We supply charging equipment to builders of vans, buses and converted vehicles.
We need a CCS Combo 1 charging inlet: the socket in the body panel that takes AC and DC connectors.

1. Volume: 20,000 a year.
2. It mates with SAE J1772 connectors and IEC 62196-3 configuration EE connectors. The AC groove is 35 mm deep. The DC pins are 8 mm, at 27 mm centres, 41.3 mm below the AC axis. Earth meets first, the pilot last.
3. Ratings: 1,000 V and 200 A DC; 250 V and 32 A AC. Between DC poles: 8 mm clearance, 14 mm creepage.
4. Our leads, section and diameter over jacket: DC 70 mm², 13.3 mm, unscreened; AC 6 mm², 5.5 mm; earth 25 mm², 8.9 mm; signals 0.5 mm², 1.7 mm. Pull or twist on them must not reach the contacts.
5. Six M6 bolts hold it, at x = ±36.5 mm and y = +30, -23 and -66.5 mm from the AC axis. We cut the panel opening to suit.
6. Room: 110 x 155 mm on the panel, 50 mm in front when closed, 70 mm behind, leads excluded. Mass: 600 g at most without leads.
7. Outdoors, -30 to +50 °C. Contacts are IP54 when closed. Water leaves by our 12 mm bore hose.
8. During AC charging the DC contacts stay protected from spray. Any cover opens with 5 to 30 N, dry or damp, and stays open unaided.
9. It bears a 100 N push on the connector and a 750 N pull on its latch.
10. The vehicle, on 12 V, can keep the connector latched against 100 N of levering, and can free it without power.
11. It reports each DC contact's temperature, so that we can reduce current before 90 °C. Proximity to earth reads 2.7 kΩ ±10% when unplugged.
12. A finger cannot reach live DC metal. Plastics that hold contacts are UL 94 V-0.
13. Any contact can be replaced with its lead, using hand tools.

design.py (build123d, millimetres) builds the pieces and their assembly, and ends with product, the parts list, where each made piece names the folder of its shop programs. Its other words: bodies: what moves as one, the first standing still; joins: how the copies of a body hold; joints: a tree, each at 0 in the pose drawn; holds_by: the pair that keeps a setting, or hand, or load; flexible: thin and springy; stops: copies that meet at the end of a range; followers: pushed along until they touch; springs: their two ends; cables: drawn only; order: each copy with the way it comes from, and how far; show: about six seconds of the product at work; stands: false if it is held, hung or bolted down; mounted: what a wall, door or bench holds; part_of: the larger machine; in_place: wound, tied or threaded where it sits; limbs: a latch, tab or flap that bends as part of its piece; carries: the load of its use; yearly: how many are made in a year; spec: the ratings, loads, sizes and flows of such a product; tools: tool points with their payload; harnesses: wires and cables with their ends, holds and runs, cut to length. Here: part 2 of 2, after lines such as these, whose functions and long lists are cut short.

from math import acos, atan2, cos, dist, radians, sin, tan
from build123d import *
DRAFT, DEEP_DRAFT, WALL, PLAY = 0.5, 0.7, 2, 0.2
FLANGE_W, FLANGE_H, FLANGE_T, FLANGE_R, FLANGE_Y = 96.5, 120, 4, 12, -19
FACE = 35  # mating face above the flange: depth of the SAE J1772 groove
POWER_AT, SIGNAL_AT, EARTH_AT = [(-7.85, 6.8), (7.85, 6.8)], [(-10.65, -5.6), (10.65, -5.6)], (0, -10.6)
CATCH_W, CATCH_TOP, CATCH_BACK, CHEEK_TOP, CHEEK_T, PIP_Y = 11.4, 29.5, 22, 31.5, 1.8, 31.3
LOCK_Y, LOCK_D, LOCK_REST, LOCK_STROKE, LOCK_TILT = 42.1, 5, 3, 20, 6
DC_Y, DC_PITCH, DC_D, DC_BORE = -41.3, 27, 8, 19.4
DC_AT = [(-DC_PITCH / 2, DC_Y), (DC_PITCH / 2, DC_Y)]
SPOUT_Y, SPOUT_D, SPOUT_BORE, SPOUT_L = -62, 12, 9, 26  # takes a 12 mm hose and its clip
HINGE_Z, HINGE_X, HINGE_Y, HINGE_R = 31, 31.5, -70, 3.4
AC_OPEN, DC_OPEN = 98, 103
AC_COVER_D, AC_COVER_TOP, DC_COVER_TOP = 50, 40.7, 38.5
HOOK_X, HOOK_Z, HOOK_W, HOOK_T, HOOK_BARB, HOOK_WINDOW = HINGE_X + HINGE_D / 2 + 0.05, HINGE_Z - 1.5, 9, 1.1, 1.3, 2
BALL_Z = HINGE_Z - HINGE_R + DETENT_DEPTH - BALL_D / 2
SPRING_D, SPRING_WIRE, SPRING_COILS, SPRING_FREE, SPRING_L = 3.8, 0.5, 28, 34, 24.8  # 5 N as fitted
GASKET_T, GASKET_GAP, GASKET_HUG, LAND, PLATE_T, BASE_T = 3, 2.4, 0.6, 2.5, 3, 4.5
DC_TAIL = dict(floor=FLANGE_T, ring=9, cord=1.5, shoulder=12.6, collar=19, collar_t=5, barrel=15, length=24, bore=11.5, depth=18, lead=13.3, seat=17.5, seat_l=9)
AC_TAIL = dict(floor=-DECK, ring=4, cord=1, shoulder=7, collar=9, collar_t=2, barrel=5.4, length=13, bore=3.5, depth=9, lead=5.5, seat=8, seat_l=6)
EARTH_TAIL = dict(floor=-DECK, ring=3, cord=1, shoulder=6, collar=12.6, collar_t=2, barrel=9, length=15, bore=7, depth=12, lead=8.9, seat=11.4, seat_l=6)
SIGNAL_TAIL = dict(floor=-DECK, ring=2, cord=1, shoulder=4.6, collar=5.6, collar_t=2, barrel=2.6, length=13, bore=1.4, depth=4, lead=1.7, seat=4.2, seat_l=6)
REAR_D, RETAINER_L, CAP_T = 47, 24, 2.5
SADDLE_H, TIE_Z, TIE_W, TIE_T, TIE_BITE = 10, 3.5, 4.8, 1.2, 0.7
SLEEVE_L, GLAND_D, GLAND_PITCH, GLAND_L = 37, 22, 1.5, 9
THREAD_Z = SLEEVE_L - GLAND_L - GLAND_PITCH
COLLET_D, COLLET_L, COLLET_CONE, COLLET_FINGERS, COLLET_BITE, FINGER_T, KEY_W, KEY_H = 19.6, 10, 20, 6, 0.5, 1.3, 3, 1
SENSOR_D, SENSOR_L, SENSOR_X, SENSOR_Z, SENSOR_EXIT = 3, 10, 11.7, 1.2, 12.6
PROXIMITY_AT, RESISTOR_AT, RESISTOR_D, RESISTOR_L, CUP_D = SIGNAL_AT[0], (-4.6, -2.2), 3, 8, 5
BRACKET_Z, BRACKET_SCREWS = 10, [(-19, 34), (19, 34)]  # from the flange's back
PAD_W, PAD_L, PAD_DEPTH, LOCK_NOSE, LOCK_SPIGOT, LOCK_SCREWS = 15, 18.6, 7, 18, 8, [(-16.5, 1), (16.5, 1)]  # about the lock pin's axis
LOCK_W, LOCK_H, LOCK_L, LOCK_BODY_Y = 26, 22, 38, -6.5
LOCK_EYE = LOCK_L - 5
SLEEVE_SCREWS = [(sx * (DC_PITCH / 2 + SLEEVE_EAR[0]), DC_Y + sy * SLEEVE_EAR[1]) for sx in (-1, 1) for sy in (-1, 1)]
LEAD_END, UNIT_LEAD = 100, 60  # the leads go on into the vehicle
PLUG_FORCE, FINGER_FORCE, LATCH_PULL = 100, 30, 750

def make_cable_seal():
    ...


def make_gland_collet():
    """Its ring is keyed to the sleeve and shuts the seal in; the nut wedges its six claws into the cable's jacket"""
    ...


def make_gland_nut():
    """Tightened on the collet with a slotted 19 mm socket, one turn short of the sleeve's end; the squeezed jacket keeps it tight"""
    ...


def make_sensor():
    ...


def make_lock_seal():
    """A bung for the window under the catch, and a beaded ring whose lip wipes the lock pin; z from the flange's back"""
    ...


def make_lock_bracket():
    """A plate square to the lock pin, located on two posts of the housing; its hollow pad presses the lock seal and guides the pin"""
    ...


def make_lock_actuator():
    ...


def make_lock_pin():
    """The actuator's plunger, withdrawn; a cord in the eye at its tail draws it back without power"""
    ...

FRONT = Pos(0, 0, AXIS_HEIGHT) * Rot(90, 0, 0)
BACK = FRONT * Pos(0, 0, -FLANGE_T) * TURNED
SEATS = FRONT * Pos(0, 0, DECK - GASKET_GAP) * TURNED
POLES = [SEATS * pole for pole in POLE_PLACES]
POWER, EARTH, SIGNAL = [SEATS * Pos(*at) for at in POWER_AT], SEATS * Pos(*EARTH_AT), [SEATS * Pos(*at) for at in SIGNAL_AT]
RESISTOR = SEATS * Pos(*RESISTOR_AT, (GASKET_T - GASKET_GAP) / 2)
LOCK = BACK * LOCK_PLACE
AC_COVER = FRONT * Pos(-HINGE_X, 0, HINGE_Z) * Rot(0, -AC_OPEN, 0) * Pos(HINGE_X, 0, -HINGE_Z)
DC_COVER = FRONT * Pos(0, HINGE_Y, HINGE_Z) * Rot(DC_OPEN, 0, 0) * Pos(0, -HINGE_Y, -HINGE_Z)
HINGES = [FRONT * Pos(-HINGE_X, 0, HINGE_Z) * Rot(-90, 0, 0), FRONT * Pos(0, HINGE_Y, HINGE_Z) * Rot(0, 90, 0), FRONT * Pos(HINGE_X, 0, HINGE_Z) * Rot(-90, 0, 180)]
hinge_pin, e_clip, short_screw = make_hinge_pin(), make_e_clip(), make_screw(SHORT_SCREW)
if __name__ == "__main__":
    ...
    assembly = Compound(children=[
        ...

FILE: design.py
        *[at * Pos(SENSOR_X, 0, SENSOR_Z) * make_sensor() for at in POLES],  # Temperature sensor
        *[at * Pos(0, 0, SLEEVE_L - DC_TAIL["seat_l"]) * make_cable_seal() for at in POLES],  # Cable seal
        *[at * Pos(0, 0, SLEEVE_L) * make_gland_collet() for at in POLES],  # Gland collet
        *[at * Pos(0, 0, SLEEVE_L) * make_gland_nut() for at in POLES],  # Gland nut
        *[SEATS * Pos(x, y, BASE_T) * short_screw for x, y in SLEEVE_SCREWS],  # Screw
        BACK * make_lock_seal(),  # Lock seal-1
        LOCK * make_lock_bracket(),  # Lock bracket-1
        *[BACK * Pos(x, y, BRACKET_Z + PLATE_T) * short_screw for x, y in BRACKET_SCREWS],  # Screw
        LOCK * make_lock_actuator(),  # Lock actuator-1
        LOCK * make_lock_pin(),  # Lock pin-1
        *[LOCK * Pos(x, y, PLATE_T) * short_screw for x, y in LOCK_SCREWS],  # Screw
    ])


def made(folder, material, finish="black plastic", **more):
    return {"folder": folder, "material": material, "finish": finish, **more}


def copies(name, *numbers):
    return [f"{name}-{n}" for n in numbers]


def point(place, x=0, y=0, z=0):
    return [round(v, 2) for v in (place * Pos(x, y, z)).position]


def put(names, way, travel=60):
    return {"put": names, "from": way, "travel": travel}


def way(place, x=0, y=0, z=1):
    return [round(v, 4) for v in ((place * Pos(x, y, z)).position - place.position).normalized()]


def lead(net, pin, place, start, clamp, grip, wire, amps):
    """A pigtail, crimped in its contact's barrel; the rear pieces are threaded on from its open end, and the last of them clamps its jacket."""
    return {"name": net, "after": f"@sealed {pin}",
            "ends": {"pin": {"on": "Housing-1", "drawn": pin, "by": "crimp contact", "at": point(place, z=start), "out": REAR},
                     "vehicle": {"by": "open", "at": point(place, z=LEAD_END), "out": AHEAD}},
            "holds": {"clamp": {"by": clamp, "at": point(place, z=grip), "along": REAR, "after": clamp}},
            "runs": [["pin", grip - start, "clamp", LEAD_END - grip, "vehicle"]], "wires": [[net, "pin.1", "vehicle.1", wire, amps]]}


def resistor_lead(net, pin, at, tail, length):
    """A slack stranded lead of the proximity resistor, crimped into a barrel together with that contact's own lead."""
    toward = (Vector(RESISTOR_AT) - Vector(at)).normalized()
    rim = Vector(at) + toward * (tail["barrel"] / 2)
    return {"name": f"Resistor to {net}", "after": "Proximity resistor-1",
            "ends": {"resistor": {"on": "Proximity resistor-1", "by": "lead", "at": point(RESISTOR * Pos(toward * -0.9), z=RESISTOR_L), "out": REAR},
                     "pin": {"on": "Housing-1", "drawn": pin, "by": "crimp contact", "at": point(SEATS * Pos(rim), z=tail["length"]), "out": way(SEATS, *toward)}},
            "runs": [["resistor", length, "pin"]], "wires": [[net, "resistor.1", "pin.1", "AWG26 black PTFE", 0.002]]}


def unit_leads(unit, place, straight, pitch, wires):
    """The flying leads of a sensor or of the lock."""
    row = {"row": way(place, 0, 1, 0), "pitch": pitch}
    return {"name": f"{unit} leads", "after": unit,
            "ends": {"unit": {"on": unit, "by": "lead", "at": point(place), "out": way(place), **row},
                     "vehicle": {"by": "open", "at": point(place, 8, 0, UNIT_LEAD), "out": way(place, z=-1), **row}},
            "runs": [["unit", UNIT_LEAD + 1.5, point(place, z=straight), point(place, 4, 0, straight + 10), "vehicle"]],
            "wires": [[net, f"unit.{n}", f"vehicle.{n}", wire, amps] for n, (net, wire, amps) in enumerate(wires, 1)]}


def sealed(pin, *rings):
    return {"group": f"sealed {pin}", "steps": [{"put": [pin]}, *[put([ring], AHEAD) for ring in rings]]}


REAR, AHEAD, ABOVE = [0, 1, 0], [0, -1, 0], [0, 0, 1]
INSULATOR, ACTUATOR = "PA6-GF30 V0", "charge inlet lock actuator, geared motor 12 V 24 W, stroke 20, with position switch and release cord"
SLEEVE_THREADS = [{"male": True, "d": GLAND_D, "pitch": GLAND_PITCH, "from": [x, y, THREAD_Z], "to": [x, y, SLEEVE_L]} for x, y in DC_AT]
NUT_THREAD = {"male": False, "d": GLAND_D, "pitch": GLAND_PITCH, "from": [0, 0, GLAND_PITCH - GLAND_L], "to": [0, 0, GLAND_PITCH]}
TIE_MIDDLE = RETAINER_L + CAP_T + TIE_Z + TIE_W / 2

product = {
    "name": "CCS Combo 1 vehicle charging inlet",
    "yearly": 20000,
    "part_of": "electric vehicle",
    "stands": False,
    "mounted": ["Housing-1"],
    "pieces": {
        "Housing": made("housing", INSULATOR),
        "AC cover": made("ac_cover", "POM"),  # a UV-stabilised grade: damp hardly swells or softens its hook
        "AC cover seal": made("ac_cover_seal", "rubber EPDM", "black rubber"),
        "DC cover": made("dc_cover", "PA6"),
        "DC cover seal": made("dc_cover_seal", "rubber EPDM", "black rubber"),
        "Hinge pin": made("hinge_pin", "stainless steel 17-4PH", "stainless steel"),
        "Catch bar": made("hinge_pin", "stainless steel 17-4PH", "stainless steel"),
        "Detent spring": made("detent_spring", "stainless steel 304", "stainless steel"),
        "DC pin": made("dc_pin", "copper ETP", "silver"),
        "Tip cap": made("tip_cap", "PA6 V0"),
        "AC pin": made("ac_pin", "brass C260", "silver"),
        "Earth pin": made("earth_pin", "brass C260", "silver"),
        "Signal pin": made("signal_pin", "brass C260", "silver"),
        "Rear gasket": made("rear_gasket", "silicone", "black rubber"),
        "AC retainer": made("ac_retainer", INSULATOR),
        "Wire seal": made("wire_seal", "silicone", "#c8501e rubber"),
        "Earth seal": made("earth_seal", "silicone", "#c8501e rubber"),
        "Signal seal": made("signal_seal", "silicone", "black rubber"),
        "AC rear cap": made("ac_rear_cap", INSULATOR),
        "DC sleeve": made("dc_sleeve", INSULATOR, threads=SLEEVE_THREADS),
        "Cable seal": made("cable_seal", "silicone", "black rubber"),
        "Sensor boot": made("sensor_boot", "silicone", "grey rubber"),  # an alumina-filled grade of 1.5 W/mK
        "Gland collet": made("gland_collet", "PA6 V0"),
        "Gland nut": made("gland_nut", INSULATOR, threads=[NUT_THREAD]),
        "Lock bracket": made("lock_bracket", INSULATOR),
        "Lock seal": made("lock_seal", "rubber EPDM", "black rubber"),
        "Detent ball": {"bought": "BALL 4", "material": "stainless steel", "finish": "stainless steel"},
        "Cable tie": {"bought": "cable tie 4.8 x 200, nylon, 220 N", "material": "PA6", "finish": "black plastic", "grams": 0.8, "flexible": True},
        "E-clip": {"bought": "E-clip JIS B 2805 size 2", "material": "stainless spring steel 301", "finish": "stainless steel", "grams": 0.04, "flexible": True},
        "Screw": {"bought": "TAPPING 2.9x13", "material": "stainless steel", "finish": "stainless steel"},
        "Long screw": {"bought": "TAPPING 2.9x32", "material": "stainless steel", "finish": "stainless steel"},
        "DC O-ring": {"bought": "ORING 9x1.5", "material": "silicone"},
        "AC O-ring": {"bought": "ORING 4x1", "material": "silicone"},
        "Earth O-ring": {"bought": "ORING 3x1", "material": "silicone"},
        "Signal O-ring": {"bought": "ORING 2x1", "material": "silicone"},
        "Proximity resistor": {"bought": "metal film resistor 2.7 kOhm 0.4 W, sleeved, with stranded leads", "material": "ceramic", "finish": "black plastic", "grams": 0.2},
        "Temperature sensor": {"bought": "Pt1000 temperature sensor 3 x 10 with leads", "material": "ceramic", "finish": "black plastic", "grams": 0.5},
        "Lock actuator": {"bought": ACTUATOR, "material": "PBT-GF30", "finish": "black plastic", "grams": 55},
        "Lock pin": {"bought": ACTUATOR, "material": "stainless steel", "finish": "stainless steel", "grams": 8},
    },
    "bodies": {"inlet": ["Housing-1"], "AC cover": ["AC cover-1", "AC cover seal-1"], "DC cover": ["DC cover-1", "DC cover seal-1"], "lock pin": ["Lock pin-1"], "ball": ["Detent ball-1"]},
    "joins": [
        ["AC cover seal-1", "AC cover-1", "snap"], ["DC cover seal-1", "DC cover-1", "snap"], ["Cable tie-1", "AC rear cap-1", "tie"],
        *[[f"Tip cap-{n}", f"DC pin-{n}", "overmould"] for n in (1, 2)],
    ],
    "joints": [  # hook and plugs hold the covers shut; open, the detent holds the AC cover, and the DC cover hangs on its stop
        {"name": "AC cover", "type": "hinge", "on": "inlet", "moves": "AC cover", "at": point(HINGES[0]), "axis": ABOVE, "range": [0, AC_OPEN], "holds_by": ["AC cover-1", "Catch bar-1"]},
        {"name": "DC cover", "type": "hinge", "on": "inlet", "moves": "DC cover", "at": point(HINGES[1]), "axis": [-1, 0, 0], "range": [0, DC_OPEN], "holds_by": ["DC cover seal-1", "Housing-1"]},
        {"name": "lock", "type": "slide", "on": "inlet", "moves": "lock pin", "at": point(LOCK), "axis": way(LOCK, z=-1), "range": [0, LOCK_STROKE], "holds_by": ["Lock actuator-1", "Lock pin-1"]},
        {"name": "detent", "type": "slide", "on": "inlet", "moves": "ball", "at": point(FRONT, -HINGE_X, 0, BALL_Z), "axis": REAR, "range": [0, 1]},
    ],
    "limbs": [{"name": "hook", "of": "AC cover-1", "box": [[HINGE_X - 1, -HOOK_W, HINGE_Z - 4], [HINGE_X + 4, HOOK_W, AC_COVER_TOP - WALL - 0.3]],
               "at": point(AC_COVER, HINGE_X + 2, 0, AC_COVER_TOP - WALL), "axis": [0, 0, -1], "range": [0, 8.5]}],
    "followers": [{"joint": "hook", "between": ["AC cover-1", "Catch bar-1"], "toward": -1},
                  {"joint": "detent", "between": ["Detent ball-1", "AC cover-1"], "toward": -1}],
    "springs": [{"copy": "Detent spring-1", "from": ["inlet", point(FRONT, -HINGE_X)], "to": ["ball", point(FRONT, -HINGE_X, 0, SPRING_L)]}],
    "cables": [  # the lock's release cord goes on to a handle in the vehicle
        {"d": 1.5, "finish": "stainless steel", "through": [["lock pin", point(LOCK, z=LOCK_EYE), way(LOCK)], ["inlet", point(LOCK, z=LOCK_L + 1), way(LOCK)],
                                                            ["inlet", point(LOCK, 0, -14, LOCK_L + UNIT_LEAD), REAR]]}],
    "stops": [
        *[{"joint": "AC cover", "at": angle, "between": ["AC cover-1", "Housing-1"]} for angle in (0, AC_OPEN)],
        *[{"joint": "DC cover", "at": angle, "between": ["DC cover-1", "Housing-1"]} for angle in (0, DC_OPEN)],
    ],
    "order": [
        {"put": ["Housing-1"]},
        put(["Rear gasket-1"], REAR),
        *[sealed(f"DC pin-{n}", f"Tip cap-{n}", f"DC O-ring-{n}") for n in (1, 2)],  # the tip caps are moulded on, not pushed on
        *[sealed(f"{kind} pin-{n}", f"{kind} O-ring-{n}") for kind, n in (("AC", 1), ("AC", 2), ("Earth", 1), ("Signal", 1), ("Signal", 2))],
        put(["@sealed Earth pin-1", "@sealed Signal pin-1", "Proximity resistor-1"], REAR, 80),
        *[put([f"@sealed {pin}"], REAR, 80) for pin in ("Signal pin-2", *copies("AC pin", 1, 2), *copies("DC pin", 1, 2))],
        put(["AC retainer-1"], REAR),
        put(["Earth seal-1", *copies("Wire seal", 1, 2), *copies("Signal seal", 1, 2)], REAR),
        put(["AC rear cap-1"], REAR),
        put(copies("Long screw", 1, 2, 3), REAR),
        {"put": ["Cable tie-1"], "in_place": "tied"},
        {"group": "sleeve", "steps": [{"put": ["DC sleeve-1"]}, *[step for n in (1, 2) for step in (
            {"group": f"sensor {n}", "steps": [{"put": [f"Sensor boot-{n}"]}, put([f"Temperature sensor-{n}"], REAR, 20)]},
            put([f"@sensor {n}"], AHEAD, 20))]]},
        put(["@sleeve"], REAR),
        put(copies("Screw", 1, 2, 3, 4), REAR),
        *[put(copies(name, 1, 2), REAR) for name in ("Cable seal", "Gland collet", "Gland nut")],
        put(["Lock seal-1"], REAR),
        put(["Lock bracket-1"], REAR),
        put(copies("Screw", 5, 6), REAR),
        put(["Lock actuator-1", "Lock pin-1"], way(LOCK)),
        put(copies("Screw", 7, 8), way(LOCK)),
        put(["Detent spring-1"], AHEAD),
        put(["Detent ball-1"], AHEAD),
        *[step for cover, place in (("DC cover", DC_COVER), ("AC cover", AC_COVER)) for step in (
            {"group": cover, "steps": [{"put": [f"{cover}-1"]}, put([f"{cover} seal-1"], way(place, z=-1), 20)]},
            put([f"@{cover}"], AHEAD))],
        put(["Hinge pin-1", "Catch bar-1"], ABOVE, 80),
        put(["Hinge pin-2"], [1, 0, 0], 80),
        put(copies("E-clip", 1, 2), [-1, 0, 0], 25),
        put(copies("E-clip", 3, 4), AHEAD, 5),
        put(copies("E-clip", 5, 6), [1, 0, 0], 25),
    ],
    "harnesses": [  # seen from the front, L1, proximity and DC+ lie on the right
        *[lead(net, f"DC pin-{n}", POLES[n - 1], DC_TAIL["length"] - DC_TAIL["depth"], f"Gland collet-{n}", SLEEVE_L + COLLET_L - 1, "70 mm2 orange silicone 1000 V", 200)
          for n, net in ((1, "DC+"), (2, "DC-"))],
        *[lead(f"L{n}", f"AC pin-{n}", POWER[n - 1], AC_TAIL["length"], "Cable tie-1", TIE_MIDDLE, f"6 mm2 {colour} silicone 600 V", 32) for n, colour in ((1, "black"), (2, "red"))],
        lead("PE", "Earth pin-1", EARTH, EARTH_TAIL["length"], "Cable tie-1", TIE_MIDDLE, "25 mm2 green-yellow silicone 600 V", 0),  # the earth of the DC circuit too
        *[lead(net, f"Signal pin-{n}", SIGNAL[n - 1], SIGNAL_TAIL["length"], "Cable tie-1", TIE_MIDDLE, f"0.5 mm2 {colour}", 0.02) for n, net, colour in ((1, "PP", "blue"), (2, "CP", "white"))],
        resistor_lead("PE", "Earth pin-1", EARTH_AT, EARTH_TAIL, 10),
        resistor_lead("PP", "Signal pin-1", PROXIMITY_AT, SIGNAL_TAIL, 8.5),
        *[unit_leads(f"Temperature sensor-{n}", at * Pos(SENSOR_X + 0.7, 0, SENSOR_Z + SENSOR_L), 5, 1, [(f"T{n}{pole}", "AWG26 white PTFE", 0.001) for pole in "AB"]) for n, at in enumerate(POLES, 1)],
        unit_leads("Lock actuator-1", LOCK * Pos(7, LOCK_BODY_Y - 4, LOCK_L) * Rot(0, 0, -90), 4, 2,
                   [("LOCK+", "0.5 mm2 red", 2), ("LOCK-", "0.5 mm2 black", 2), ("LOCKED", "0.5 mm2 yellow", 0.01), ("SWITCH", "0.5 mm2 blue", 0.01)]),
    ],
    "carries": [{"on": copies("DC pin", 1, 2), "newtons": PLUG_FORCE, "way": REAR}],
    "show": [
        {"move": {"lock": LOCK_STROKE}, "seconds": 0.6}, {"move": {"lock": 0}, "seconds": 0.6},
        {"move": {"DC cover": DC_OPEN}, "seconds": 1.3}, {"move": {"AC cover": AC_OPEN}, "seconds": 1.3},
        {"move": {"AC cover": 0}, "seconds": 1.2}, {"move": {"DC cover": 0}, "seconds": 1.2},
    ],
    "spec": {
        # Fuses, contactors and the earth stud belong to vehicle and charger. IP54 is for the contacts, with both covers shut and the drain hose on.
        "volts": 1000, "amps": 200, "ka": 10, "watts_lost": 8, "ip": 54, "grams": 530,
        "mates": [["Housing-1", "J1772 inlet", point(FRONT, z=FACE), AHEAD],
                  ["Housing-1", "IEC 62196-3 EE DC face", point(FRONT, 0, DC_Y, FACE), AHEAD],
                  ["Housing-1", "vehicle panel flange", point(BACK, y=FLANGE_Y), REAR]],
        "swap": {"pull": AHEAD, "grip": "Housing-1", "release": "six bolts", "live": False, "tools": True},
        "loads": [*[{"on": pin, "newtons": PLUG_FORCE / 2, "way": REAR} for pin in ("DC pin-1", "DC pin-2", "AC pin-1")],
                  *[{"joint": cover, "newtons": FINGER_FORCE} for cover in ("AC cover", "DC cover")],
                  {"on": "Housing-1", "newtons": LATCH_PULL, "way": AHEAD, "at": point(FRONT, 0, CATCH_TOP - 2, CATCH_BACK)}],
        "flows": [{"of": "water", "bar": 0, "in": point(FRONT, *POWER_AT[0], FACE - 2), "out": point(SEATS, 0, SPOUT_Y, SPOUT_L - 2), "bore": 1.5}],
    },
}
